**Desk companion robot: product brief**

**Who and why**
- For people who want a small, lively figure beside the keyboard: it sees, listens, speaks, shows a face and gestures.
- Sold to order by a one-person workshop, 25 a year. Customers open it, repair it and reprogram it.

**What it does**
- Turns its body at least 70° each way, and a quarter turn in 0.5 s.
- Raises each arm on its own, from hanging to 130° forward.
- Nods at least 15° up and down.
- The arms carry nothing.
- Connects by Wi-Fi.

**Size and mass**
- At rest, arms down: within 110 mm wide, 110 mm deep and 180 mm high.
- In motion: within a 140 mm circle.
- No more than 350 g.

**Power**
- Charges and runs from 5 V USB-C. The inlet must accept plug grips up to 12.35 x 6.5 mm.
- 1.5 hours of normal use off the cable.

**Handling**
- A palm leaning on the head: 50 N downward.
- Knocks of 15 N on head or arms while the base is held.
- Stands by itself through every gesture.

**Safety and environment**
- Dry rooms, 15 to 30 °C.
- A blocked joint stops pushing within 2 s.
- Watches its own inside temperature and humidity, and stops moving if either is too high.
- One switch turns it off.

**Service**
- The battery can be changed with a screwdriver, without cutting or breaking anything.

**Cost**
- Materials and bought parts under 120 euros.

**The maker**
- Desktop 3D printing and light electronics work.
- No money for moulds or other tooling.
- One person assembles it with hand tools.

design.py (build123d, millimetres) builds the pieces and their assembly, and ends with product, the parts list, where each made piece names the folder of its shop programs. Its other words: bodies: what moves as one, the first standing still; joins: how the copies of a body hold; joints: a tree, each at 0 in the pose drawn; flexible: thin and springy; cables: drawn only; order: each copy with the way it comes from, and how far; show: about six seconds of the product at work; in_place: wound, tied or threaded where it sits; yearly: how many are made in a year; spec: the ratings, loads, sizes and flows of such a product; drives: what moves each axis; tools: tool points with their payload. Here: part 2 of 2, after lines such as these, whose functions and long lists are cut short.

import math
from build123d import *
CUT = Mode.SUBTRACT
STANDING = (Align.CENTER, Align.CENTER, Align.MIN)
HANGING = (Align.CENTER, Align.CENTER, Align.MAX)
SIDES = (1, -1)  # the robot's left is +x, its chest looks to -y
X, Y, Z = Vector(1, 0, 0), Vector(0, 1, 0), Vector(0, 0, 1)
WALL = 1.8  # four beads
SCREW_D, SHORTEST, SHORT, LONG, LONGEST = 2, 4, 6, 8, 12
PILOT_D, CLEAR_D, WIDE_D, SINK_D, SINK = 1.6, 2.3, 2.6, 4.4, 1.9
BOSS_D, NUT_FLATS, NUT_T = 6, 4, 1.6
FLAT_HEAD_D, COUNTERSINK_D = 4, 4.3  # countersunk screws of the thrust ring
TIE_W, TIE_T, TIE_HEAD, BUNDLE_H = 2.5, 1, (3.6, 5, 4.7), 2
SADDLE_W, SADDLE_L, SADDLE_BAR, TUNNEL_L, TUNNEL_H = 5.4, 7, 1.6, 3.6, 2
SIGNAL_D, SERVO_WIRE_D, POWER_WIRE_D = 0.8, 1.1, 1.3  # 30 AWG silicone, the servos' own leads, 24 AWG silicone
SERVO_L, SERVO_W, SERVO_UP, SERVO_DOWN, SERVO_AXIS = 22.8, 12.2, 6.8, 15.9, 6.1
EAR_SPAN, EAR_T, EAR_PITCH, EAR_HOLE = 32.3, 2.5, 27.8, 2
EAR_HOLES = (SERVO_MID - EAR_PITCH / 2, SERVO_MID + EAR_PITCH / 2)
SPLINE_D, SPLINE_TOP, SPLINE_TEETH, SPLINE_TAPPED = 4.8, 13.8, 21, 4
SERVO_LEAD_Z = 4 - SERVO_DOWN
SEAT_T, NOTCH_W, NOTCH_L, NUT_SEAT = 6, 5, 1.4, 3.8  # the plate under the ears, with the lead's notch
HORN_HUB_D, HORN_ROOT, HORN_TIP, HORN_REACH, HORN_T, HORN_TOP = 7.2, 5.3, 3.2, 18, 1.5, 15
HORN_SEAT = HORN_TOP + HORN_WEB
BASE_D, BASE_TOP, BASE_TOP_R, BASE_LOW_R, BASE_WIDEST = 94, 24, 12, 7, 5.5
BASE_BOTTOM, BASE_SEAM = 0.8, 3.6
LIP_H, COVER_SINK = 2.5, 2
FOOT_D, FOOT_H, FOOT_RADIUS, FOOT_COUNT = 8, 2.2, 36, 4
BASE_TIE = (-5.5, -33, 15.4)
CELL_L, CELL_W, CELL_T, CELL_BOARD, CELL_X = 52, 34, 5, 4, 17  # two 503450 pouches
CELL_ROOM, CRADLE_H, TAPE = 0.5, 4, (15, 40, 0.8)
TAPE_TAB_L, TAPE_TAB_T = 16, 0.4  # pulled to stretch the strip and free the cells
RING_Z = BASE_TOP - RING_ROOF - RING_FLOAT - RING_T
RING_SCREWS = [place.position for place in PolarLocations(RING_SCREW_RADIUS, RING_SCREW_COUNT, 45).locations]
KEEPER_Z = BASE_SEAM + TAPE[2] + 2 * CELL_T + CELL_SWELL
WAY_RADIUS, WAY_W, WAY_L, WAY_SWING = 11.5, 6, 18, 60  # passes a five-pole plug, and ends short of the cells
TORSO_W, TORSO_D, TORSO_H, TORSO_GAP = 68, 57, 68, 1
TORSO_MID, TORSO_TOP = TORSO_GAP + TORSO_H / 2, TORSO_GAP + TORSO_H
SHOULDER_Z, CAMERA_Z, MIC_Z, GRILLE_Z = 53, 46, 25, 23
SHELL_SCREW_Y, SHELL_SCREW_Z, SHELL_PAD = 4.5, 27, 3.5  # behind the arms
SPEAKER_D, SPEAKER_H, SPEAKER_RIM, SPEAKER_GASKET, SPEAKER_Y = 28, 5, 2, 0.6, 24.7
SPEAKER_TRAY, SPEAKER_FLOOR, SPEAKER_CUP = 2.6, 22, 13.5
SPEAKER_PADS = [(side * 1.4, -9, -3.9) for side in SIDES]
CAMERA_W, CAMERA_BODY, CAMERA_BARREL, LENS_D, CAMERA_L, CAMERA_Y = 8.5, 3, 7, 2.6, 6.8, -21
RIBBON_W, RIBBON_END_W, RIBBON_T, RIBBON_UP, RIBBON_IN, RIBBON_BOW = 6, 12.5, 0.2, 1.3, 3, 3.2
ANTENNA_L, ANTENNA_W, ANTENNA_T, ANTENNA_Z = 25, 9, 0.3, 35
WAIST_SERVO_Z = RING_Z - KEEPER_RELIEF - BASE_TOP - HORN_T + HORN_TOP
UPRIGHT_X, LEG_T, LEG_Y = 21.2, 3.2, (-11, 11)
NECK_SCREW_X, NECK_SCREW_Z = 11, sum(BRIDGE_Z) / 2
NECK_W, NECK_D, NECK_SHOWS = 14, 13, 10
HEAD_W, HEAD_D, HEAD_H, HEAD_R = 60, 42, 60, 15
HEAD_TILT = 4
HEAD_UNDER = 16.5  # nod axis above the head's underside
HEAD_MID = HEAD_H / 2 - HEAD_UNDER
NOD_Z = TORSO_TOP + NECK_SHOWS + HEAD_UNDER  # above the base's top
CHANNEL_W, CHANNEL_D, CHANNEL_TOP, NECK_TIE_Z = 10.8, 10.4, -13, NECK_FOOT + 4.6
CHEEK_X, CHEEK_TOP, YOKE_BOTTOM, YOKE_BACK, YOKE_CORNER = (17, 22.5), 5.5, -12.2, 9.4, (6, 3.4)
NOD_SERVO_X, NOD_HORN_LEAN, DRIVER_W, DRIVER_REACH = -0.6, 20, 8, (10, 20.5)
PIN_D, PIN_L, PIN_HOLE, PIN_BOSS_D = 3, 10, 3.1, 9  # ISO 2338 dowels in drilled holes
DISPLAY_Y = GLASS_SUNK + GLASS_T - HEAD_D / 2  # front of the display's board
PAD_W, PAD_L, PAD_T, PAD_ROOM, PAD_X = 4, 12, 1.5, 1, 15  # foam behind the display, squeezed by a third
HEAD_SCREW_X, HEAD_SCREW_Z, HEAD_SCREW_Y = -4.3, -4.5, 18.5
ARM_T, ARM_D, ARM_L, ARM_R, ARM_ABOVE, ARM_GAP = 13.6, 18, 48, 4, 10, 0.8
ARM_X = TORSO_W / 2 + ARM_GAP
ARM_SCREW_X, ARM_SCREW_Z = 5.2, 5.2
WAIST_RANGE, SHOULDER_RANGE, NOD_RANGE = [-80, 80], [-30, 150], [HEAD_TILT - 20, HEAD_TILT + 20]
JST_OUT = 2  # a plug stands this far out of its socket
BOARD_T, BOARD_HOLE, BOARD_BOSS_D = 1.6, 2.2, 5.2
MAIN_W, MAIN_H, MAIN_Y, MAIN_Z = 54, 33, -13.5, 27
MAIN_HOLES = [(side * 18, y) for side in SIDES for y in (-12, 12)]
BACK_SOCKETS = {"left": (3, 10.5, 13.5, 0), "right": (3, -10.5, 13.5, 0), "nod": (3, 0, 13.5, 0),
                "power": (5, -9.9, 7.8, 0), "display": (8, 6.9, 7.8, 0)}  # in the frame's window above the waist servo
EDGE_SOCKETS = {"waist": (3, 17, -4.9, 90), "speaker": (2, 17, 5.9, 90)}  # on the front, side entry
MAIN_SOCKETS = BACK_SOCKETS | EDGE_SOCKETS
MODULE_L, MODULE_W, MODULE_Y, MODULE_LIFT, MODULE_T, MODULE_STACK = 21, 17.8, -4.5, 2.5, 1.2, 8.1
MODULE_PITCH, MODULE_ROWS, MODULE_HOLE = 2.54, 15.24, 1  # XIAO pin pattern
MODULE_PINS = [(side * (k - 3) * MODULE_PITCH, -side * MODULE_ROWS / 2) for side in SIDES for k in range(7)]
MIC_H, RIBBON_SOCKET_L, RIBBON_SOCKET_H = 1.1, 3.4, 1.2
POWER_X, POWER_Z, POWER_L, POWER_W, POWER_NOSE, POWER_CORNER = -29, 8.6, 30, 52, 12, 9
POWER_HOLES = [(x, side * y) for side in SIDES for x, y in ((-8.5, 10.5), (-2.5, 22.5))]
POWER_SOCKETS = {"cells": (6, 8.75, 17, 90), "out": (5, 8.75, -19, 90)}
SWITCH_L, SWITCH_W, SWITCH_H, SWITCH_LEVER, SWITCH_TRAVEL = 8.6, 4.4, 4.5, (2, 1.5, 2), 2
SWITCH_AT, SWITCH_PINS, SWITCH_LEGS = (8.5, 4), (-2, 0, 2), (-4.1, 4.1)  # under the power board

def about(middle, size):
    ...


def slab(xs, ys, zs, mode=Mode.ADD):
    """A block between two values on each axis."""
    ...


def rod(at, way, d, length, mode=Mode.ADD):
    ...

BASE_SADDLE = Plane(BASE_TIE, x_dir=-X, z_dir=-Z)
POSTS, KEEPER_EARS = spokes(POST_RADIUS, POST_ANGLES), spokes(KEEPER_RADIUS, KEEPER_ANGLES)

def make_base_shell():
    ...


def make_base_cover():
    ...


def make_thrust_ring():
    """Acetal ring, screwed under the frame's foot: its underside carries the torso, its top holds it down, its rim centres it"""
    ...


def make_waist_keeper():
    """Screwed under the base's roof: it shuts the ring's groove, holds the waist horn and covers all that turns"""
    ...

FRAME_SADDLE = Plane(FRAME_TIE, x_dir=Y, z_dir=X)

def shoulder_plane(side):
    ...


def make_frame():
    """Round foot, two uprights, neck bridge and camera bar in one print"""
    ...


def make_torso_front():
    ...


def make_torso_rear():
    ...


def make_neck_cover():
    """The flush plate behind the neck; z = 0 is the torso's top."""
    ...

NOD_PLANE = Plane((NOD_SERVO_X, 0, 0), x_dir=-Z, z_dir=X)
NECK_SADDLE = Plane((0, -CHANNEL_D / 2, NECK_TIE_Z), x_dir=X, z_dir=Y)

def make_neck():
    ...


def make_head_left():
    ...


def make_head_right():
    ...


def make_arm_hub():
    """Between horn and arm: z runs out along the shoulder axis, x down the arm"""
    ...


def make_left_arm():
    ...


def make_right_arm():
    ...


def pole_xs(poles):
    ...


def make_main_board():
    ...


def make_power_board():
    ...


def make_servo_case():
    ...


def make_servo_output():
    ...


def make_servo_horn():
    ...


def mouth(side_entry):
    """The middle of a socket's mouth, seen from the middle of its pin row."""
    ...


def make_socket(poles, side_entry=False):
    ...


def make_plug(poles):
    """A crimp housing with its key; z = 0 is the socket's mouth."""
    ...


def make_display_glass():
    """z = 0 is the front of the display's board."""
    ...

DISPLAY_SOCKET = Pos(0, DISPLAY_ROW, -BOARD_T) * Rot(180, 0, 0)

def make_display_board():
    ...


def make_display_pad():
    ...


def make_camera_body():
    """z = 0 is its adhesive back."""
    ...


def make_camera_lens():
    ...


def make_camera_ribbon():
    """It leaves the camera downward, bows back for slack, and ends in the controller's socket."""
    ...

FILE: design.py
def make_controller():
    """Two stacked boards on their pin strips; z = 0 is the main board's top."""
    top = MODULE_LIFT + MODULE_T
    with BuildPart() as module:
        with BuildSketch(Plane.XY.offset(MODULE_LIFT)):
            RectangleRounded(MODULE_L, MODULE_W, 2)
        extrude(amount=MODULE_T)
        with Locations(*[(0, side * MODULE_ROWS / 2) for side in SIDES]):
            Box(7 * MODULE_PITCH, 2.5, MODULE_LIFT, align=STANDING)
        with Locations(*MODULE_PINS):
            Box(0.6, 0.6, BOARD_T + 1.4, align=HANGING)
        slab((7.5, MODULE_L / 2), (-6, 2), (top, MODULE_STACK - 1))  # board-to-board socket
        slab((8, MODULE_L / 2), (3.5, 6), (top, top + 1.6))  # antenna socket
        slab((-7.5, MODULE_L / 2), about(0, MODULE_W), (MODULE_STACK - 1, MODULE_STACK))
        # camera socket, with its flap shut on the ribbon's slot
        slot = MODULE_STACK + RIBBON_SOCKET_H / 2
        slab((-7.5, 7.5), (MODULE_W / 2 - RIBBON_SOCKET_L, MODULE_W / 2), (MODULE_STACK, MODULE_STACK + RIBBON_SOCKET_H))
        slab(about(0, RIBBON_END_W), (MODULE_W / 2 - RIBBON_IN, MODULE_W / 2), (slot, slot + RIBBON_T), CUT)
    return module.part


def make_controller_shield():
    """The radio's can and the programming socket."""
    top = MODULE_LIFT + MODULE_T
    with BuildPart() as shield:
        slab((-5, 7), (-6, 6), (top, top + 2))
        with BuildSketch(Plane.YZ.offset(-MODULE_L / 2 - 1)):
            with Locations((0, top + 1.6)):
                SlotOverall(9, 3.2)
                SlotOverall(8.4, 2.6, mode=CUT)
        extrude(amount=7)
    return shield.part


def make_microphone():
    with BuildPart() as mic:
        with Locations((0, MIC_Z - MAIN_Z - MODULE_Y, MODULE_STACK)):
            Box(3.8, 3, MIC_H, align=STANDING)
            with Locations((0, 0, MIC_H)):
                Cylinder(0.35, 0.5, align=HANGING, mode=CUT)
    return mic.part


def make_antenna():
    with BuildPart() as antenna:
        with BuildSketch():
            RectangleRounded(ANTENNA_L, ANTENNA_W, 1)
        extrude(amount=ANTENNA_T)
        slab((ANTENNA_L / 2 - 3, ANTENNA_L / 2), (-1, 1), (0, 1.6))  # solder joint of its lead
    return antenna.part


def make_speaker_basket():
    """z = 0 is the gasket's front."""
    rim, floor, g = SPEAKER_D / 2 - SPEAKER_RIM - 0.8, SPEAKER_FLOOR / 2, -SPEAKER_GASKET
    with BuildPart() as basket:
        with BuildSketch(Plane.XZ):
            Polygon((0, -SPEAKER_TRAY - 0.5), (floor + 0.4, -SPEAKER_TRAY - 0.5), (rim + 0.5, g - 0.5), (SPEAKER_D / 2, g - 0.5),
                    (SPEAKER_D / 2, g), (rim, g), (floor, -SPEAKER_TRAY), (0, -SPEAKER_TRAY), align=None)
        revolve(axis=Axis.Z)
        with PolarLocations((SPEAKER_CUP + SPEAKER_FLOOR) / 4, 6):
            Cylinder(1.1, 2 * SPEAKER_H, mode=CUT)
        rod((0, 0, -SPEAKER_H), Z, SPEAKER_CUP, SPEAKER_H - SPEAKER_TRAY)
        fillet(basket.edges().group_by(Axis.Z)[0], 0.5)
        slab((-2.6, 2.6), about(SPEAKER_PADS[0][1], 3.6), (SPEAKER_PADS[0][2], -SPEAKER_TRAY))  # terminals
    return basket.part


def make_speaker_cone():
    edge, g, low = SPEAKER_D / 2 - SPEAKER_RIM, -SPEAKER_GASKET, 0.6 - SPEAKER_TRAY
    with BuildPart() as cone:
        with BuildSketch(Plane.XZ):
            Polygon((0, low + 1), (5, low), (edge - 2, g), (edge, g),
                    (edge, g + 0.25), (edge - 2, g + 0.25), (5, low + 0.25), (0, low + 1.25), align=None)
        revolve(axis=Axis.Z)
    return cone.part


def make_speaker_gasket():
    with BuildPart() as gasket:
        Cylinder(SPEAKER_D / 2, SPEAKER_GASKET, align=HANGING)
        Cylinder(SPEAKER_D / 2 - SPEAKER_RIM, SPEAKER_GASKET, align=HANGING, mode=CUT)
    return gasket.part


def make_cells():
    """Two pouches, taped back to back."""
    with BuildPart() as cells:
        with BuildSketch(Plane.XZ.offset(CELL_L / 2)):
            with Locations((0, CELL_T / 2), (0, 1.5 * CELL_T)):
                RectangleRounded(CELL_W, CELL_T - 0.2, 1.5)
            Rectangle(CELL_W - 4, 2 * CELL_T, align=(Align.CENTER, Align.MIN))
        extrude(amount=CELL_BOARD - CELL_L)
    return cells.part


def make_cell_protection():
    with BuildPart() as board:
        slab(about(0, CELL_W - 2), (CELL_L / 2 - CELL_BOARD, CELL_L / 2), about(CELL_T, 6))
        fillet(board.faces().sort_by(Axis.Y)[-1].edges(), 0.5)
    return board.part


def make_cell_tape():
    """A stretch-release strip; its tab has no glue."""
    with BuildPart() as tape:
        Box(*TAPE, align=STANDING)
        slab(about(0, TAPE[0]), (TAPE[1] / 2, TAPE[1] / 2 + TAPE_TAB_L), (0, TAPE_TAB_T))
    return tape.part


def make_switch_body():
    with BuildPart() as body:
        Box(SWITCH_L, SWITCH_W, SWITCH_H, align=STANDING)
        with Locations((0, 0, SWITCH_H)):
            Box(SWITCH_LEVER[0] + SWITCH_TRAVEL + 0.2, SWITCH_LEVER[1] + 0.2, 1, align=HANGING, mode=CUT)
        with Locations(*[(x, 0) for x in SWITCH_PINS]):
            Box(0.6, 0.4, 3, align=HANGING)
        with Locations(*[(x, 0) for x in SWITCH_LEGS]):
            Box(0.3, 1.1, 3, align=HANGING)
    return body.part


def make_switch_lever():
    with BuildPart() as lever:
        with Locations((-SWITCH_TRAVEL / 2, 0, SWITCH_H - 0.95)):
            Box(*SWITCH_LEVER[:2], SWITCH_LEVER[2] + 0.95, align=STANDING)
    return lever.part


def make_screw(length, tapping=True):
    """Pan head with a cross recess."""
    head, height, tip, point = (3.8, 1.65, 0.4, 1.6) if tapping else (4, 1.6, 1.5, 0.25)
    with BuildPart() as screw:
        Cylinder(head / 2, height, align=STANDING)
        fillet(screw.faces().sort_by(Axis.Z)[-1].edges(), 0.8)
        rod((0, 0, 0), -Z, SCREW_D, length - point)
        with Locations((0, 0, -length)):
            Cone(tip / 2, SCREW_D / 2, point, align=STANDING)
        with Locations((0, 0, height)):
            Box(2, 0.5, 1, align=HANGING, mode=CUT)
            Box(0.5, 2, 1, align=HANGING, mode=CUT)
    return screw.part


def make_flat_screw(length):
    """Countersunk, with a cross recess; z = 0 is the top of its head."""
    head, tip, point = (FLAT_HEAD_D - SCREW_D) / 2, 0.4, 1.6
    with BuildPart() as screw:
        Cone(SCREW_D / 2, FLAT_HEAD_D / 2, head, align=HANGING)
        rod((0, 0, 0), -Z, SCREW_D, length - point)
        with Locations((0, 0, -length)):
            Cone(tip / 2, SCREW_D / 2, point, align=STANDING)
        Box(2, 0.5, 0.7, align=HANGING, mode=CUT)
        Box(0.5, 2, 0.7, align=HANGING, mode=CUT)
    return screw.part


def make_nut():
    with BuildPart() as nut:
        with BuildSketch():
            RegularPolygon(NUT_FLATS / 2, 6, major_radius=False, rotation=30)
            Circle(SCREW_D / 2, mode=CUT)
        extrude(amount=NUT_T)
    return nut.part


def make_cable_tie(bar=SADDLE_BAR, head_under=False):
    """Drawn tight round a saddle's bar and the wires on it, with its tail cut off; its head lies beside the bar or under it."""
    width, height = SADDLE_W + 0.1, bar + BUNDLE_H
    with BuildPart() as tie:
        with BuildSketch(Plane.XZ):
            with Locations((0, BUNDLE_H - height / 2)):
                RectangleRounded(width + 2 * TIE_T, height + 2 * TIE_T, TIE_T)
                Rectangle(width, height, mode=CUT)
        extrude(amount=TIE_W / 2, both=True)
        length, across, along = TIE_HEAD
        head = Plane((0, 0, -bar - TIE_T / 2), x_dir=X, z_dir=-Z) if head_under else Plane(((width + TIE_T) / 2, 0, across / 2 - bar - TIE_T), x_dir=Z, z_dir=X)
        with Locations(head):
            Box(across, along, length, align=STANDING)
            with Locations((0, 0, TIE_T)):
                Box(2 * TIE_T, TIE_W, length, align=STANDING, mode=CUT)  # the pawl's window
    return tie.part


def make_pivot_pin():
    with BuildPart() as pin:
        Cylinder(PIN_D / 2, PIN_L, align=STANDING)
        chamfer(pin.edges().filter_by(GeomType.CIRCLE), 0.3)
    return pin.part


def make_foot():
    with BuildPart() as foot:
        Cone(0.42 * FOOT_D, FOOT_D / 2, FOOT_H, align=HANGING)
    return foot.part


# Places

def facing(at, way, x_dir=None):
    return Plane(at, x_dir=x_dir, z_dir=way).location


TORSO = Pos(0, 0, BASE_TOP)
NECK = TORSO * Pos(0, 0, NOD_Z)
HEAD = NECK * Rot(-HEAD_TILT, 0, 0)
HEAD_BACK, HEAD_UP = Plane(HEAD).y_dir, Plane(HEAD).z_dir
ARMS = [TORSO * Pos(side * ARM_X, 0, SHOULDER_Z) for side in SIDES]
SERVOS = {"waist": TORSO * facing((0, 0, WAIST_SERVO_Z), -Z, -Y), "left": TORSO * shoulder_plane(1).location,
          "right": TORSO * shoulder_plane(-1).location, "nod": NECK * NOD_PLANE.location}
HORNS = [SERVOS[name] * Rot(0, 0, turn) for name, turn in (("waist", -90), ("left", -90), ("right", 90), ("nod", 180 + NOD_HORN_LEAN - HEAD_TILT))]
MAIN = TORSO * facing((0, MAIN_Y, MAIN_Z), -Y, X)
MODULE = MAIN * Pos(0, MODULE_Y, BOARD_T)
POWER = Pos(POWER_X, 0, POWER_Z)
SWITCH = POWER * Pos(*SWITCH_AT) * Rot(180, 0, 0)
CELLS = Pos(CELL_X, 0, BASE_SEAM + TAPE[2])
DISPLAY = HEAD * facing((0, DISPLAY_Y, HEAD_MID), -Y, X)
CAMERA = TORSO * facing((0, CAMERA_Y, CAMERA_Z), -Y, X)
SPEAKER = TORSO * facing((0, SPEAKER_Y, GRILLE_Z), Y, X)
ANTENNA = TORSO * facing((0, WALL - TORSO_D / 2, ANTENNA_Z), Y, X)
SOCKETS = {name: MAIN * Pos(x, y) * Rot(0, 0, turn) * Rot(0, 180, 0) for name, (_, x, y, turn) in BACK_SOCKETS.items()}
SOCKETS |= {name: board * Pos(x, y, BOARD_T) * Rot(0, 0, turn)
            for board, sockets in ((MAIN, EDGE_SOCKETS), (POWER, POWER_SOCKETS)) for name, (_, x, y, turn) in sockets.items()}
POLES = {name: socket[0] for name, socket in (MAIN_SOCKETS | POWER_SOCKETS).items()} | {"screen": 8}
PLUGS = {name: place * mouth(name not in BACK_SOCKETS).location for name, place in SOCKETS.items()}
PLUGS["screen"] = DISPLAY * DISPLAY_SOCKET * mouth(True).location

if __name__ == "__main__":
    case, output, horn, hub = make_servo_case(), make_servo_output(), make_servo_horn(), make_arm_hub()
    short, long, horn_screw = make_screw(SHORT), make_screw(LONG), make_screw(SHORT, tapping=False)
    foot, nut, tie = make_foot(), make_nut(), make_cable_tie()
    neck_screw, servo_bolt = make_screw(LONGEST), make_screw(LONG, tapping=False)
    servo_socket, servo_plug, power_plug, display_plug = make_socket(3), make_plug(3), make_plug(5), make_plug(8)
    ring_screw, spline_screw, pin, pad = make_flat_screw(LONG), make_screw(SHORTEST, tapping=False), make_pivot_pin(), make_display_pad()
    ears = [SERVOS["waist"] * facing((x, 0, 0), -Z) for x in EAR_HOLES]
    ears += [SERVOS[name] * Pos(EAR_HOLES[0], 0, EAR_T) for name in ("left", "right")]
    ears += [SERVOS["nod"] * Pos(x, 0, EAR_T) for x in EAR_HOLES]
    bolted = [SERVOS[name] * Pos(EAR_HOLES[1], 0, 0) for name in ("left", "right")]
    shell_screws = [TORSO * facing((side * (TORSO_W / 2 - SINK), y * SHELL_SCREW_Y, SHELL_SCREW_Z), side * X) for y in SIDES for side in SIDES]
    assembly = Compound(children=[
        Pos(0, 0, 0) * make_base_shell(),  # Base shell-1
        Pos(0, 0, 0) * make_base_cover(),  # Base cover-1
        Pos(0, 0, RING_Z) * make_thrust_ring(),  # Thrust ring-1
        *[facing(at + Z * (RING_Z + (COUNTERSINK_D - FLAT_HEAD_D) / 2), -Z) * ring_screw for at in RING_SCREWS],  # Ring screw
        Pos(0, 0, 0) * make_waist_keeper(),  # Waist keeper-1
        *[place * facing((0, 0, KEEPER_Z), -Z) * short for place in KEEPER_EARS],  # Keeper screw
        *[place * Pos(0, 0, FOOT_H) * foot for place in PolarLocations(FOOT_RADIUS, FOOT_COUNT, 45).locations],  # Foot
        *[place * facing((0, 0, BASE_BOTTOM + COVER_SINK), -Z) * long for place in POSTS],  # Cover screw
        Pos(CELL_X, -CELL_BOARD / 2, BASE_SEAM) * make_cell_tape(),  # Cell tape-1
        CELLS * make_cells(),  # Cells-1
        CELLS * make_cell_protection(),  # Cell protection-1
        POWER * make_power_board(),  # Power board-1
        SWITCH * make_switch_body(),  # Main switch-1
        SWITCH * make_switch_lever(),  # Switch lever-1
        SOCKETS["cells"] * make_socket(6, True),  # Cell socket-1
        SOCKETS["out"] * make_socket(5, True),  # Output socket-1
        PLUGS["cells"] * make_plug(6),  # Cell plug-1
        *[PLUGS[name] * power_plug for name in ("out", "power")],  # Power plug
        *[board * Pos(x, y, BOARD_T) * short for board, holes in ((POWER, POWER_HOLES), (MAIN, MAIN_HOLES)) for x, y in holes],  # Board screw
        TORSO * make_frame(),  # Frame-1
        TORSO * make_torso_front(),  # Torso front-1
        TORSO * make_torso_rear(),  # Torso rear-1
        TORSO * Pos(0, 0, TORSO_TOP) * make_neck_cover(),  # Neck cover-1
        *[place * short for place in shell_screws],  # Shell screw
        *[place * case for place in SERVOS.values()],  # Servo
        *[place * output for place in HORNS],  # Servo output
        *[place * horn for place in HORNS],  # Horn
        *[place * Pos(0, 0, HORN_SEAT) * horn_screw for place in HORNS[1:3]],  # Horn screw
        *[place * Pos(0, 0, HORN_TOP) * spline_screw for place in (HORNS[0], HORNS[3])],  # Spline screw
        *[place * long for place in ears],  # Servo screw
        *[place * Pos(0, 0, EAR_T) * servo_bolt for place in bolted],  # Servo bolt
        *[place * Pos(0, 0, -NUT_SEAT - NUT_T) * nut for place in bolted],  # Servo nut
        *[place * tie for place in (BASE_SADDLE.location, TORSO * FRAME_SADDLE.location)],  # Cable tie
        MAIN * make_main_board(),  # Main board-1
        MODULE * make_controller(),  # Controller-1
        MODULE * make_controller_shield(),  # Controller shield-1
        MODULE * make_microphone(),  # Microphone-1
        *[SOCKETS[name] * servo_socket for name in ("left", "right", "nod")],  # Servo socket
        SOCKETS["waist"] * make_socket(3, True),  # Waist socket-1
        SOCKETS["power"] * make_socket(5),  # Power socket-1
        SOCKETS["display"] * make_socket(8),  # Display socket-1
        SOCKETS["speaker"] * make_socket(2, True),  # Speaker socket-1
        *[PLUGS[name] * servo_plug for name in SERVOS],  # Servo plug
        *[PLUGS[name] * display_plug for name in ("display", "screen")],  # Display plug
        PLUGS["speaker"] * make_plug(2),  # Speaker plug-1
        CAMERA * make_camera_body(),  # Camera-1
        CAMERA * make_camera_lens(),  # Camera lens-1
        CAMERA * make_camera_ribbon(),  # Camera ribbon-1
        ANTENNA * make_antenna(),  # Antenna-1
        SPEAKER * make_speaker_basket(),  # Speaker-1
        SPEAKER * make_speaker_cone(),  # Speaker cone-1
        SPEAKER * make_speaker_gasket(),  # Speaker gasket-1
        NECK * make_neck(),  # Neck-1
        *[TORSO * facing((side * NECK_SCREW_X, -NECK_D / 2, NECK_SCREW_Z), -Y) * neck_screw for side in SIDES],  # Neck screw
        NECK * NECK_SADDLE.location * make_cable_tie((NECK_D - CHANNEL_D) / 2, head_under=True),  # Neck tie-1
        *[NECK * facing((side * CHEEK_X[0], 0, 0), side * X) * pin for side in SIDES],  # Pivot pin
        HEAD * make_head_left(),  # Head left-1
        HEAD * make_head_right(),  # Head right-1
        HEAD * facing((HEAD_SCREW_X, HEAD_SCREW_Y, HEAD_SCREW_Z), Y) * short,  # Head screw-1
        DISPLAY * make_display_glass(),  # Display-1
        DISPLAY * make_display_board(),  # Display board-1
        *[DISPLAY * Pos(side * PAD_X, 0, -BOARD_T) * pad for side in SIDES],  # Display pad
        *[place * Pos(0, 0, ARM_X - UPRIGHT_X) * hub for place in HORNS[1:3]],  # Arm hub
        ARMS[0] * make_left_arm(),  # Left arm-1
        ARMS[1] * make_right_arm(),  # Right arm-1
        *[place * facing((side * ARM_SCREW_X, ARM_D / 2 - SINK, ARM_SCREW_Z), Y) * long for place, side in zip(ARMS, SIDES)],  # Arm screw
    ])


# Wiring

SERVO_COLOURS = ("brown", "red", "orange")  # each servo's lead is cut to length and crimped into a PH plug
WIRE_PITCH = 1.35  # power wires side by side


def spot(place, *at):
    return (place * Pos(*at)).position


def pole(name, k):
    """Where wire k leaves a plug."""
    return spot(PLUGS[name], pole_xs(POLES[name])[k], 0, JST_OUT)


def wire(d, colour, *runs):
    """One wire through corners that are rounded to a little over three diameters; runs: (body, corner, corner, ...)."""
    corners = [(body, Vector(at)) for body, *points in runs for at in points]
    ways = [(b - a).normalized() for (_, a), (_, b) in zip(corners, corners[1:])]
    through = [(*corners[0], ways[0])]
    for (body, at), before, after in zip(corners[1:], ways, ways[1:]):
        back = 3.3 * d * math.tan(math.radians(before.get_angle(after)) / 2)
        through += [(body, at - before * back, before), (body, at + after * back, after)]
    through.append((*corners[-1], ways[-1]))
    return {"d": d, "finish": f"{colour} plastic", "through": [[body, list(at), list(way)] for body, at, way in through]}


def servo_lead(name, k):
    return spot(SERVOS[name], SERVO_AXIS, (k - 1) * SERVO_WIRE_D, SERVO_LEAD_Z)


def cell_wires():
    """The thermistor's pair, lying on the two pairs for the current."""
    for k, colour in enumerate(("yellow", "white", "black", "black", "red", "red")):
        plug, pack = pole("cells", k), spot(CELLS, (k - 2.5) * 1.5, CELL_L / 2, CELL_T)
        d, lane, over = (SIGNAL_D, k, 1.1) if k < 2 else (POWER_WIRE_D, k - 2, 0)
        x, y = -3.2 - lane * WIRE_PITCH, pack.Y + 4.7 + lane * WIRE_PITCH
        yield wire(d, colour, ("base", plug, (x, plug.Y, plug.Z + over), (x, y, plug.Z + over), (pack.X, y, pack.Z + over), pack))


def power_wires():
    """A loop that lets the cover down, the base's tie, a sag for the waist's swing, and the frame's tie; the level wire lies on the four others."""
    sag, loop = BASE_SEAM + 1.5, BASE_TIE[1] - 7.5
    for k, colour in enumerate(("blue", "black", "black", "red", "red")):
        low, high = pole("out", k), pole("power", k)
        d, aside, over = (POWER_WIRE_D, (k - 2.5) * WIRE_PITCH, 0) if k else (SIGNAL_D, -WIRE_PITCH, 0.9)
        x, z = BASE_TIE[0] + aside, BASE_TIE[2] - POWER_WIRE_D / 2 - over
        tied = spot(TORSO * FRAME_SADDLE.location, -aside, 0, POWER_WIRE_D / 2 + over)
        yield wire(d, colour,
                   ("base", low, (x - 2 * over, low.Y, low.Z), (x, loop + over, sag - 1.3 + over), (x, loop + over, z),
                    (x, -12, z), (x - 1, -5, sag + over), (x - 4, 9.5, sag + over)),
                   ("torso", (-WAY_RADIUS + aside / 2 + over, tied.Y, KEEPER_Z), (-WAY_RADIUS + over, tied.Y, BASE_TOP), tied - Z * SADDLE_L / 2,
                    tied + Z * SADDLE_L, (high.X, tied.Y + 1, high.Z), high))


def waist_wires():
    """Behind the board, through the leg's notch and round the board's edge."""
    for k, colour in enumerate(SERVO_COLOURS):
        case, plug = servo_lead("waist", 2 - k), pole("waist", k)
        x, y = plug.X + 3.8, case.Y - 3.8
        yield wire(SERVO_WIRE_D, colour, ("torso", case, (case.X, y, case.Z), (12, y, plug.Z), (x, y, plug.Z), (x, plug.Y, plug.Z), plug))


def shoulder_wires(name):
    for k, colour in enumerate(SERVO_COLOURS):
        case, plug = servo_lead(name, k), pole(name, k)
        y = case.Y + 5 + case.Z - BASE_TOP - SHOULDER_Z
        yield wire(SERVO_WIRE_D, colour, ("torso", case, (case.X, y, case.Z), (plug.X, y, plug.Z), plug))


def nod_wires():
    """Under the servo's lower post and down the neck; they don't flex."""
    for k, colour in enumerate(SERVO_COLOURS):
        case, plug = servo_lead("nod", k), pole("nod", k)
        x, z = -2.5, spot(NECK, 0, 0, CHANNEL_TOP + 0.9).Z
        tied = spot(NECK * NECK_SADDLE.location, (k - 1) * SERVO_WIRE_D, 0, SIGNAL_D + SERVO_WIRE_D / 2)
        yield wire(SERVO_WIRE_D, colour, ("torso", case, (case.X, case.Y, z), (x, case.Y, z), (x, case.Y, z - 6), tied + Z * 5, tied - Z * 5,
                                          (plug.X, -1.2, plug.Z + 6), (plug.X, -1.2, plug.Z), plug))


def display_wires():
    """A loop over the nod servo takes up the nod; four wires pass to each side of its upper post, then down its front and through the neck's tie."""
    front, inside = -SERVO_W / 2 - 0.8, 1.4 - CHANNEL_D / 2
    for k, colour in enumerate(("red", "black", "blue", "yellow", "orange", "green", "brown", "grey")):
        screen, plug, x = pole("screen", k), pole("display", k), (k - 3.5) * 0.85
        lane = NOD_SERVO_X + x + (-SEAT_T - 0.6 if x < 0 else EAR_T + 2)
        crown, layer = screen + 3.4 * HEAD_UP, k in (0, 7)
        loop = crown + 11 * HEAD_BACK
        tied = spot(NECK * NECK_SADDLE.location, (k - 3.5) * SIGNAL_D * (0.75 if layer else 1), 0, SIGNAL_D * (0.5 + layer))
        yield wire(SIGNAL_D, colour, ("head", screen, crown, (lane, loop.Y, loop.Z)),
                   ("torso", spot(NECK, lane, front, 18), spot(NECK, lane, front, 10), spot(NECK, x, front, 0), spot(NECK, x, front, CHANNEL_TOP + 2.6),
                    spot(NECK, x, inside, CHANNEL_TOP), spot(NECK, x, inside, CHANNEL_TOP - 6), tied + Z * 5, tied - Z * 5,
                    (tied.X, 2, BASE_TOP + SHOULDER_Z - 8), (plug.X, 2, plug.Z), plug))


def speaker_wires():
    """Round the outside of the left leg to the board's front; they are plugged in after the back is on."""
    for k, colour in enumerate(("red", "black")):
        pad, plug = spot(SPEAKER, *SPEAKER_PADS[k]), pole("speaker", k)
        x, y = plug.X + 3, pad.Y - 3 - 1.2 * k
        yield wire(SIGNAL_D, colour, ("torso", pad, (pad.X, y, pad.Z), (x, y, plug.Z), (x, plug.Y, plug.Z), plug))


def antenna_lead():
    """With a loop that lets the chest come off."""
    socket, joint = spot(MODULE, MODULE_L / 2, 4.75, MODULE_LIFT + MODULE_T + 0.8), spot(ANTENNA, ANTENNA_L / 2, 0, 1)
    x, y, z = socket.X + 3, joint.Y + 1.5, BASE_TOP + 12
    return wire(SIGNAL_D, "black", ("torso", socket, (x, socket.Y, socket.Z), (x, y, z), (23, y, z), (23, y, joint.Z), joint))


def copies(name, *numbers):
    return [f"{name}-{n}" for n in numbers]


def put(names, way, travel):
    return {"put": [names] if isinstance(names, str) else names, "from": list(way), "travel": travel}


def printed(folder, material="PLA"):
    return {"folder": folder, "material": material, "finish": "#1c1d1c plastic"}


def unit(name, material, finish, grams):
    return {"bought": name, "material": material, "finish": finish, "grams": grams}


def header(name, grams):
    return unit(name, "PA6", "white plastic", grams)


SERVO = "hobby servo micro 13 g, metal gears, 0.18 N m"
PACK = "lithium polymer pack 2S1P of high-rate 503450 cells, 7.4 V, 1000 mAh, 4 A, with balancing protection board and 10k thermistor"
CONTROLLER = "ESP32-S3 controller module 21 x 18 with camera socket and digital microphone, 3.3 V 0.3 A"
SCREEN = "round LCD module 1.28 inch, 240 x 240, SPI, 3.3 V 0.04 A"
CAMERA_NAME = "camera module OV2640, 8.5 x 8.5, 24 long with its 24-way ribbon"
SPEAKER_NAME = "small loudspeaker 28 x 5, 8 ohm, 0.5 W"
TIE_NAME = "cable tie 2.5 x 100, nylon, 80 N"
SWITCH_NAME = "slide switch SPDT, 8.6 x 4.4, 2 mm travel, lever 2"
SERVO_RATED, SERVO_STALL, SERVO_SPEED = 0.06, 0.18, 600
KNOCK = 15  # newtons

product = {
    "name": "Desk companion robot",
    "yearly": 25,
    "pieces": {
        # PETG where a warm board is screwed on or lies close
        "Base cover": printed("base_cover", "PETG"), "Frame": printed("frame", "PETG"), "Waist keeper": printed("waist_keeper", "PETG"),
        "Base shell": printed("base_shell"),
        "Torso front": printed("torso_front"), "Torso rear": printed("torso_rear"), "Neck cover": printed("neck_cover"),
        "Neck": printed("neck"), "Head left": printed("head_left"), "Head right": printed("head_right"),
        "Arm hub": printed("arm_hub"), "Left arm": printed("left_arm"), "Right arm": printed("right_arm"),
        "Thrust ring": {"folder": "thrust_ring", "material": "acetal (POM)", "finish": "white plastic"},
        "Main board": {"folder": "main_board", "material": "FR4", "finish": "green"},
        "Power board": {"folder": "power_board", "material": "FR4", "finish": "green"},
        "Servo": unit(SERVO, "pa6, glass-filled", "#2b2440 plastic", 12.7),
        "Servo output": unit(SERVO, "brass", "brass", 0.7) | {"threads": [
            {"male": False, "d": SCREW_D, "pitch": 0.4, "from": [0, 0, SPLINE_TOP], "to": [0, 0, SPLINE_TOP - SPLINE_TAPPED]}]},
        "Horn": unit("single-arm horn for a 21-tooth spline, reach 18", "pom", "white plastic", 0.4),
        "Cells": unit(PACK, "foil pouch, lithium polymer", "aluminium", 38),
        "Cell protection": unit(PACK, "circuit board under polyimide tape", "yellow plastic", 1.5),
        "Controller": unit(CONTROLLER, "circuit board", "#18222e plastic", 3.5),
        "Controller shield": unit(CONTROLLER, "stainless steel", "stainless steel", 1.2),
        "Microphone": unit(CONTROLLER, "brass", "brass", 0.05),
        "Display": unit(SCREEN, "glass", "#0b0c0d paint", 6),
        "Display board": unit(SCREEN, "circuit board", "#1b4a8c plastic", 4.5),
        "Camera": unit(CAMERA_NAME, "PC", "black plastic", 0.5),
        "Camera lens": unit(CAMERA_NAME, "glass", "#7a2432 paint", 0.02),
        "Camera ribbon": unit(CAMERA_NAME, "polyimide", "#b9772a plastic", 0.05) | {"flexible": True},
        "Antenna": unit("self-adhesive flexible antenna 2.4 GHz, 25 x 9", "polyimide", "black plastic", 0.3),
        "Speaker": unit(SPEAKER_NAME, "zinc steel", "zinc steel", 5.2),
        "Speaker cone": unit(SPEAKER_NAME, "polyester film", "black plastic", 0.16),
        "Speaker gasket": unit(SPEAKER_NAME, "grey board", "grey paint", 0.08),
        **{name: unit(TIE_NAME, "pa66", "white plastic", 0.15) | {"flexible": True} for name in ("Cable tie", "Neck tie")},
        "Cell tape": unit("stretch-release adhesive strip 15 x 40 x 0.8, with a pull tab 16 long", "foam", "white plastic", 0.3),
        "Display pad": unit("self-adhesive foam strip 4 x 1.5, 12 long", "foam", "black plastic", 0.01),
        "Main switch": unit(SWITCH_NAME, "zinc steel", "zinc steel", 0.37),
        "Switch lever": unit(SWITCH_NAME, "pom", "black plastic", 0.04),
        "Cell socket": header("JST PH header S6B-PH-K, 6 poles, side entry, 2 A a pole", 0.35),
        "Output socket": header("JST PH header S5B-PH-K, 5 poles, side entry, 2 A a pole", 0.3),
        "Waist socket": header("JST PH header S3B-PH-K, 3 poles, side entry, 2 A a pole", 0.2),
        "Power socket": header("JST PH header B5B-PH-K, 5 poles, 2 A a pole", 0.25),
        "Servo socket": header("JST PH header B3B-PH-K, 3 poles, 2 A a pole", 0.15),
        "Display socket": header("JST PH header B8B-PH-K, 8 poles, 2 A a pole", 0.4),
        "Speaker socket": header("JST PH header S2B-PH-K, 2 poles, side entry, 2 A a pole", 0.15),
        "Cell plug": header("JST PH crimp plug PHR-6", 0.3),
        "Power plug": header("JST PH crimp plug PHR-5", 0.25),
        "Servo plug": header("JST PH crimp plug PHR-3", 0.15),
        "Display plug": header("JST PH crimp plug PHR-8", 0.4),
        "Speaker plug": header("JST PH crimp plug PHR-2", 0.1),
        "Foot": {"bought": f"FOOT {FOOT_D}x{FOOT_H}"},
        "Pivot pin": {"bought": f"ISO2338 {PIN_D}x{PIN_L}"},
        "Ring screw": unit(f"countersunk screw for plastics {SCREW_D} x {LONG}, cross recess", "steel", "zinc steel", 0.2) | {"threads": [
            {"male": True, "d": SCREW_D, "pitch": -0.9, "from": [0, 0, (SCREW_D - FLAT_HEAD_D) / 2], "to": [0, 0, -LONG]}]},
        "Spline screw": {"bought": f"ISO7045 M{SCREW_D}x{SHORTEST}"},
        "Horn screw": {"bought": f"ISO7045 M{SCREW_D}x{SHORT}"},
        "Servo bolt": {"bought": f"ISO7045 M{SCREW_D}x{LONG}"},
        "Servo nut": {"bought": f"ISO4032 M{SCREW_D}"},
        "Neck screw": {"bought": f"TAPPING {SCREW_D}x{LONGEST}"},
        **{name: {"bought": f"TAPPING {SCREW_D}x{SHORT}"} for name in ("Board screw", "Shell screw", "Head screw", "Keeper screw")},
        **{name: {"bought": f"TAPPING {SCREW_D}x{LONG}"} for name in ("Cover screw", "Servo screw", "Arm screw")},
    },

    "bodies": {
        "base": ["Base shell-1"],
        "switch": ["Switch lever-1"],
        "torso": ["Frame-1", "Torso front-1", "Torso rear-1", "Neck cover-1", "Neck-1", "Main board-1", "Controller-1",
                  "Controller shield-1", "Microphone-1", "Camera-1", "Camera lens-1", "Camera ribbon-1", "Antenna-1",
                  "Speaker-1", "Speaker cone-1", "Speaker gasket-1", "Power socket-1", "Display socket-1", "Speaker socket-1", "Power plug-2",
                  "Display plug-1", "Speaker plug-1", "Waist socket-1", "Thrust ring-1", *copies("Ring screw", 1, 2, 3, 4),
                  *copies("Servo", 1, 2, 3, 4), *copies("Servo screw", 1, 2, 3, 4, 5, 6), *copies("Servo socket", 1, 2, 3),
                  *copies("Servo plug", 1, 2, 3, 4), *copies("Board screw", 5, 6, 7, 8), *copies("Shell screw", 1, 2, 3, 4),
                  *copies("Neck screw", 1, 2), *copies("Servo bolt", 1, 2), *copies("Servo nut", 1, 2), *copies("Pivot pin", 1, 2),
                  "Cable tie-2", "Neck tie-1"],
        "left arm": ["Left arm-1", "Arm hub-1", "Arm screw-1", "Servo output-2", "Horn-2", "Horn screw-1"],
        "right arm": ["Right arm-1", "Arm hub-2", "Arm screw-2", "Servo output-3", "Horn-3", "Horn screw-2"],
        "head": ["Head left-1", "Head right-1", "Head screw-1", "Display-1", "Display board-1", "Display plug-2",
                 *copies("Display pad", 1, 2), "Servo output-4", "Horn-4", "Spline screw-2"],
    },
    "joins": [
        # Each horn is only a push fit on its spline: the teeth carry the torque, and the centre screw holds it on
        *[[f"Horn-{n}", f"Servo output-{n}", "press"] for n in (1, 2, 3, 4)],
        # The machine screws are locked with a removable, plastic-safe threadlocker
        *[[screw, f"Servo output-{n}", "glue"] for n, screw in enumerate(("Spline screw-1", "Horn screw-1", "Horn screw-2", "Spline screw-2"), 1)],
        *[[f"Servo bolt-{n}", f"Servo nut-{n}", "glue"] for n in (1, 2)],
        # Feet, tape, pads, camera and antenna are self-adhesive
        *[[foot, "Base cover-1", "glue"] for foot in copies("Foot", 1, 2, 3, 4)],
        *[[pad, "Display board-1", "glue"] for pad in copies("Display pad", 1, 2)],
        ["Cell tape-1", "Base cover-1", "glue"], ["Cells-1", "Cell tape-1", "glue"],
        ["Camera-1", "Frame-1", "glue"], ["Antenna-1", "Torso front-1", "glue"],
        ["Speaker gasket-1", "Torso rear-1", "glue"], ["Cell protection-1", "Cells-1", "solder"],
        *[[pin, "Neck-1", "glue"] for pin in copies("Pivot pin", 1, 2)],
        ["Head left-1", "Head right-1", "snap"], ["Camera ribbon-1", "Controller-1", "clamp"],
        ["Cable tie-1", "Base shell-1", "tie"], ["Cable tie-2", "Frame-1", "tie"], ["Neck tie-1", "Neck-1", "tie"],
        *[[part, "Power board-1", "solder"] for part in ("Main switch-1", "Cell socket-1", "Output socket-1")],
        *[[part, "Main board-1", "solder"] for part in ("Controller-1", "Power socket-1", "Display socket-1", "Speaker socket-1",
                                                        "Waist socket-1", *copies("Servo socket", 1, 2, 3))],
        # The plugs hold by their friction locks and pull out by hand
        *[[f"Servo plug-{n}", socket, "press"] for n, socket in enumerate(("Waist socket-1", *copies("Servo socket", 1, 2, 3)), 1)],
        ["Cell plug-1", "Cell socket-1", "press"], ["Power plug-1", "Output socket-1", "press"],
        ["Power plug-2", "Power socket-1", "press"], ["Display plug-1", "Display socket-1", "press"],
        ["Display plug-2", "Display board-1", "press"], ["Speaker plug-1", "Speaker socket-1", "press"],
    ],
    "joints": [
        {"name": "waist", "type": "hinge", "on": "base", "moves": "torso", "at": [0, 0, BASE_TOP], "axis": [0, 0, 1], "range": WAIST_RANGE},
        {"name": "left shoulder", "type": "hinge", "on": "torso", "moves": "left arm", "at": list(ARMS[0].position), "axis": [-1, 0, 0], "range": SHOULDER_RANGE},
        {"name": "right shoulder", "type": "hinge", "on": "torso", "moves": "right arm", "at": list(ARMS[1].position), "axis": [-1, 0, 0], "range": SHOULDER_RANGE},
        {"name": "nod", "type": "hinge", "on": "torso", "moves": "head", "at": list(HEAD.position), "axis": [1, 0, 0], "range": NOD_RANGE},
        {"name": "main switch", "type": "slide", "on": "base", "moves": "switch", "at": list(spot(SWITCH, 0, 0, SWITCH_H)), "axis": [1, 0, 0], "range": [0, SWITCH_TRAVEL]},
    ],
    "drives": [{"joint": joint, "by": [f"Servo-{n}", f"Servo output-{n}"], "rated": SERVO_RATED, "peak": SERVO_STALL, "speed": SERVO_SPEED, "brake": False}
               for n, joint in enumerate(("waist", "left shoulder", "right shoulder", "nod"), 1)],
    # The arms only gesture, and carry nothing.
    "tools": [{"on": name, "at": list(spot(place, side * ARM_T / 2, 0, ARM_ABOVE - ARM_L)), "payload_kg": 0}
              for name, place, side in zip(("Left arm-1", "Right arm-1"), ARMS, SIDES)],
    # Rails
    #   USB 5 V, 1.1 A: USB-C inlet on the power board, to its charger, which reads the pack's thermistor and lights the charge lamp.
    #   Cells 7.4 V, 3 A peak: two pairs and the thermistor's pair to their socket, then the resettable fuse and the charger's battery pin.
    #   System 6.0 to 8.4 V, 3 A peak: the charger's power path, from USB first and from the cells for the rest, with an ideal diode
    #   beside it for the peaks; then the main switch's transistor.
    #   5.1 V, 3.5 A peak: the step-down converter, by two pairs of 24 AWG wires through the waist to the main board.
    #   Servo 4.8 V and 3 A with all four stalled: through the shunt and the soft-starting cut-off transistor, 440 uF, and a 0.75 A resettable fuse each.
    #   Logic 4.7 V, 0.5 A: through a diode to the amplifier and the regulator. 3.3 V, 0.4 A: to controller, driver, sensors and display.
    # Loads
    #   Waist, shoulder and nod servos, 0.8 A each, with their own potentiometers: pulse driver channels 0 to 3, three wires each.
    #   Display: the controller's serial bus, eight wires through the neck. Speaker: the amplifier, two wires.
    #   Camera: its ribbon to the controller. Microphone: on the controller. Antenna: its coaxial lead. Climate sensor: on the main board.
    #   Battery level: a fifth wire through the waist to the controller, which warns at 6.9 V and sleeps at 6.6; a detector stops the converter at 6.0.
    #   Stop: the main switch cuts everything but the charger. The controller cuts the servo rail when the inside is too hot or damp,
    #   and when the current monitor reads a stall, over 0.6 A for a second.
    "cables": [*cell_wires(), *power_wires(), *waist_wires(), *shoulder_wires("left"), *shoulder_wires("right"),
               *nod_wires(), *display_wires(), *speaker_wires(), antenna_lead()],
    "order": [
        put("Frame-1", Z, 10),
        {"put": ["Cable tie-2"], "in_place": "tied"},  # round the power lead, while the frame is empty
        {"put": ["Servo-1", "Servo output-1"], "path": [[0, 0, 14], [0, 45, 0]]},
        put(copies("Servo screw", 1, 2), Z, 10),
        put("Base shell-1", -Z, 15),
        put("Thrust ring-1", -Z, 25),
        put(copies("Ring screw", 1, 2, 3, 4), -Z, 25),
        put("Horn-1", -Z, 25),
        put("Spline screw-1", -Z, 25),
        put("Waist keeper-1", -Z, 25),
        put(copies("Keeper screw", 1, 2, 3, 4), -Z, 25),
        {"put": ["Cable tie-1"], "in_place": "tied"},
        *[step for n, way in ((1, X), (2, -X)) for step in (
            put([f"Servo-{n + 1}", f"Servo output-{n + 1}"], way, 25),
            {"put": [f"Servo nut-{n}"], "path": [list(-3 * way), list(20 * Y)]},
            put([f"Servo screw-{n + 2}", f"Servo bolt-{n}"], way, 12))],
        {"group": "main board", "steps": [
            put("Main board-1", Y, 10),
            put(["Power socket-1", "Display socket-1", *copies("Servo socket", 1, 2, 3)], Y, 10),
            put(["Waist socket-1", "Speaker socket-1"], -Y, 10),
            put(["Controller-1", "Controller shield-1", "Microphone-1"], -Y, 10),
            put(["Camera-1", "Camera lens-1", "Camera ribbon-1"], Z, 10)]},  # the ribbon into its socket
        put("@main board", -Y, 45),
        put(copies("Board screw", 5, 6, 7, 8), -Y, 20),
        put("Servo plug-1", X, 15),
        put(["Power plug-2", *copies("Servo plug", 2, 3)], Y, 40),
        {"group": "nod drive", "steps": [put(["Servo-4", "Servo output-4"], X, 10), put("Horn-4", X, 10), put("Spline screw-2", X, 10)]},
        {"group": "neck", "steps": [
            put("Neck-1", Z, 10),
            put("Pivot pin-1", X, 10),
            put("Pivot pin-2", -X, 10),
            put("@nod drive", -Y, 20),  # once both leads are down the open channel
            put(copies("Servo screw", 5, 6), X, 30),
            {"put": ["Neck tie-1"], "in_place": "tied"}]},
        put("@neck", -Y, 35),
        put(copies("Neck screw", 1, 2), -Y, 25),
        put(["Display plug-1", "Servo plug-4"], Y, 40),
        {"group": "screen", "steps": [
            put(["Display-1", "Display board-1"], HEAD_BACK, 10),
            put(copies("Display pad", 1, 2), HEAD_BACK, 10),
            put("Display plug-2", HEAD_UP, 10)]},
        {"group": "left head", "steps": [put("Head left-1", X, 10), put("@screen", -X, 30)]},
        put("@left head", X, 45),
        put("Head right-1", -X, 35),
        put("Head screw-1", HEAD_BACK, 10),
        put("Neck cover-1", Y, 25),
        {"group": "back", "steps": [put("Torso rear-1", Y, 10), put(["Speaker-1", "Speaker cone-1", "Speaker gasket-1"], -Y, 35)]},
        put("@back", Y, 45),
        put("Shell screw-1", X, 10),
        put("Shell screw-2", -X, 10),
        put("Speaker plug-1", X, 15),
        {"group": "chest", "steps": [put("Torso front-1", Y, 10), put("Antenna-1", Y, 35)]},
        put("@chest", -Y, 45),
        put("Shell screw-3", X, 10),
        put("Shell screw-4", -X, 10),
        *[step for n, arm, way in ((1, "Left arm-1", X), (2, "Right arm-1", -X)) for step in (
            put(f"Horn-{n + 1}", way, 10), put(f"Arm hub-{n}", way, 10), put(f"Horn screw-{n}", way, 15),
            put(arm, way, 15), put(f"Arm screw-{n}", Y, 12))],
        {"group": "power board", "steps": [
            put("Power board-1", Z, 10),
            put(["Main switch-1", "Switch lever-1"], -Z, 10),
            put(["Cell socket-1", "Output socket-1"], Z, 10)]},
        {"group": "floor", "steps": [
            put("Base cover-1", Z, 10),
            put("@power board", Z, 15),
            put(copies("Board screw", 1, 2, 3, 4), Z, 10),
            put("Cell tape-1", Z, 15),
            put(["Cells-1", "Cell protection-1"], Z, 15),
            *[{"put": [plug], "path": [list(6 * X), list(15 * Z)]} for plug in ("Power plug-1", "Cell plug-1")]]},  # the cells last
        put("@floor", -Z, 25),
        put(copies("Cover screw", 1, 2, 3), -Z, 12),
        put(copies("Foot", 1, 2, 3, 4), -Z, 5),
    ],
    "show": [
        {"move": {"nod": -12}, "seconds": 0.5},
        {"move": {"waist": 55, "right shoulder": 145}, "seconds": 1},
        {"move": {"right shoulder": 100}, "seconds": 0.4},
        {"move": {"right shoulder": 145}, "seconds": 0.4},
        {"move": {"waist": -55, "right shoulder": 0, "left shoulder": 145, "nod": 0}, "seconds": 1.3},
        {"move": {"waist": 0, "right shoulder": 90, "left shoulder": 90, "nod": 20}, "seconds": 0.9},
        {"move": {"nod": -10}, "seconds": 0.4},
        {"move": {"nod": 20}, "seconds": 0.4},
        {"move": {"nod": 0, "right shoulder": 0, "left shoulder": 0}, "seconds": 0.8},
    ],
    "spec": {"size": [2 * (ARM_X + ARM_T), BASE_D, BASE_TOP + NOD_Z + HEAD_H - HEAD_UNDER], "grams": 300, "volts": 5,
             "loads": [{"on": "Head left-1", "newtons": 50, "way": list(-Z), "at": list(spot(HEAD, 5, 0, HEAD_H - HEAD_UNDER))},
                       {"on": "Head left-1", "newtons": KNOCK, "way": list(-X), "at": list(spot(HEAD, HEAD_W / 2, 0, HEAD_MID))},
                       {"on": "Head left-1", "newtons": KNOCK, "way": list(-Y), "at": list(spot(HEAD, 5, HEAD_D / 2, 0))},
                       {"on": "Left arm-1", "newtons": KNOCK, "way": list(X), "at": list(spot(ARMS[0], 0, 0, ARM_R + ARM_ABOVE - ARM_L))}]},
}
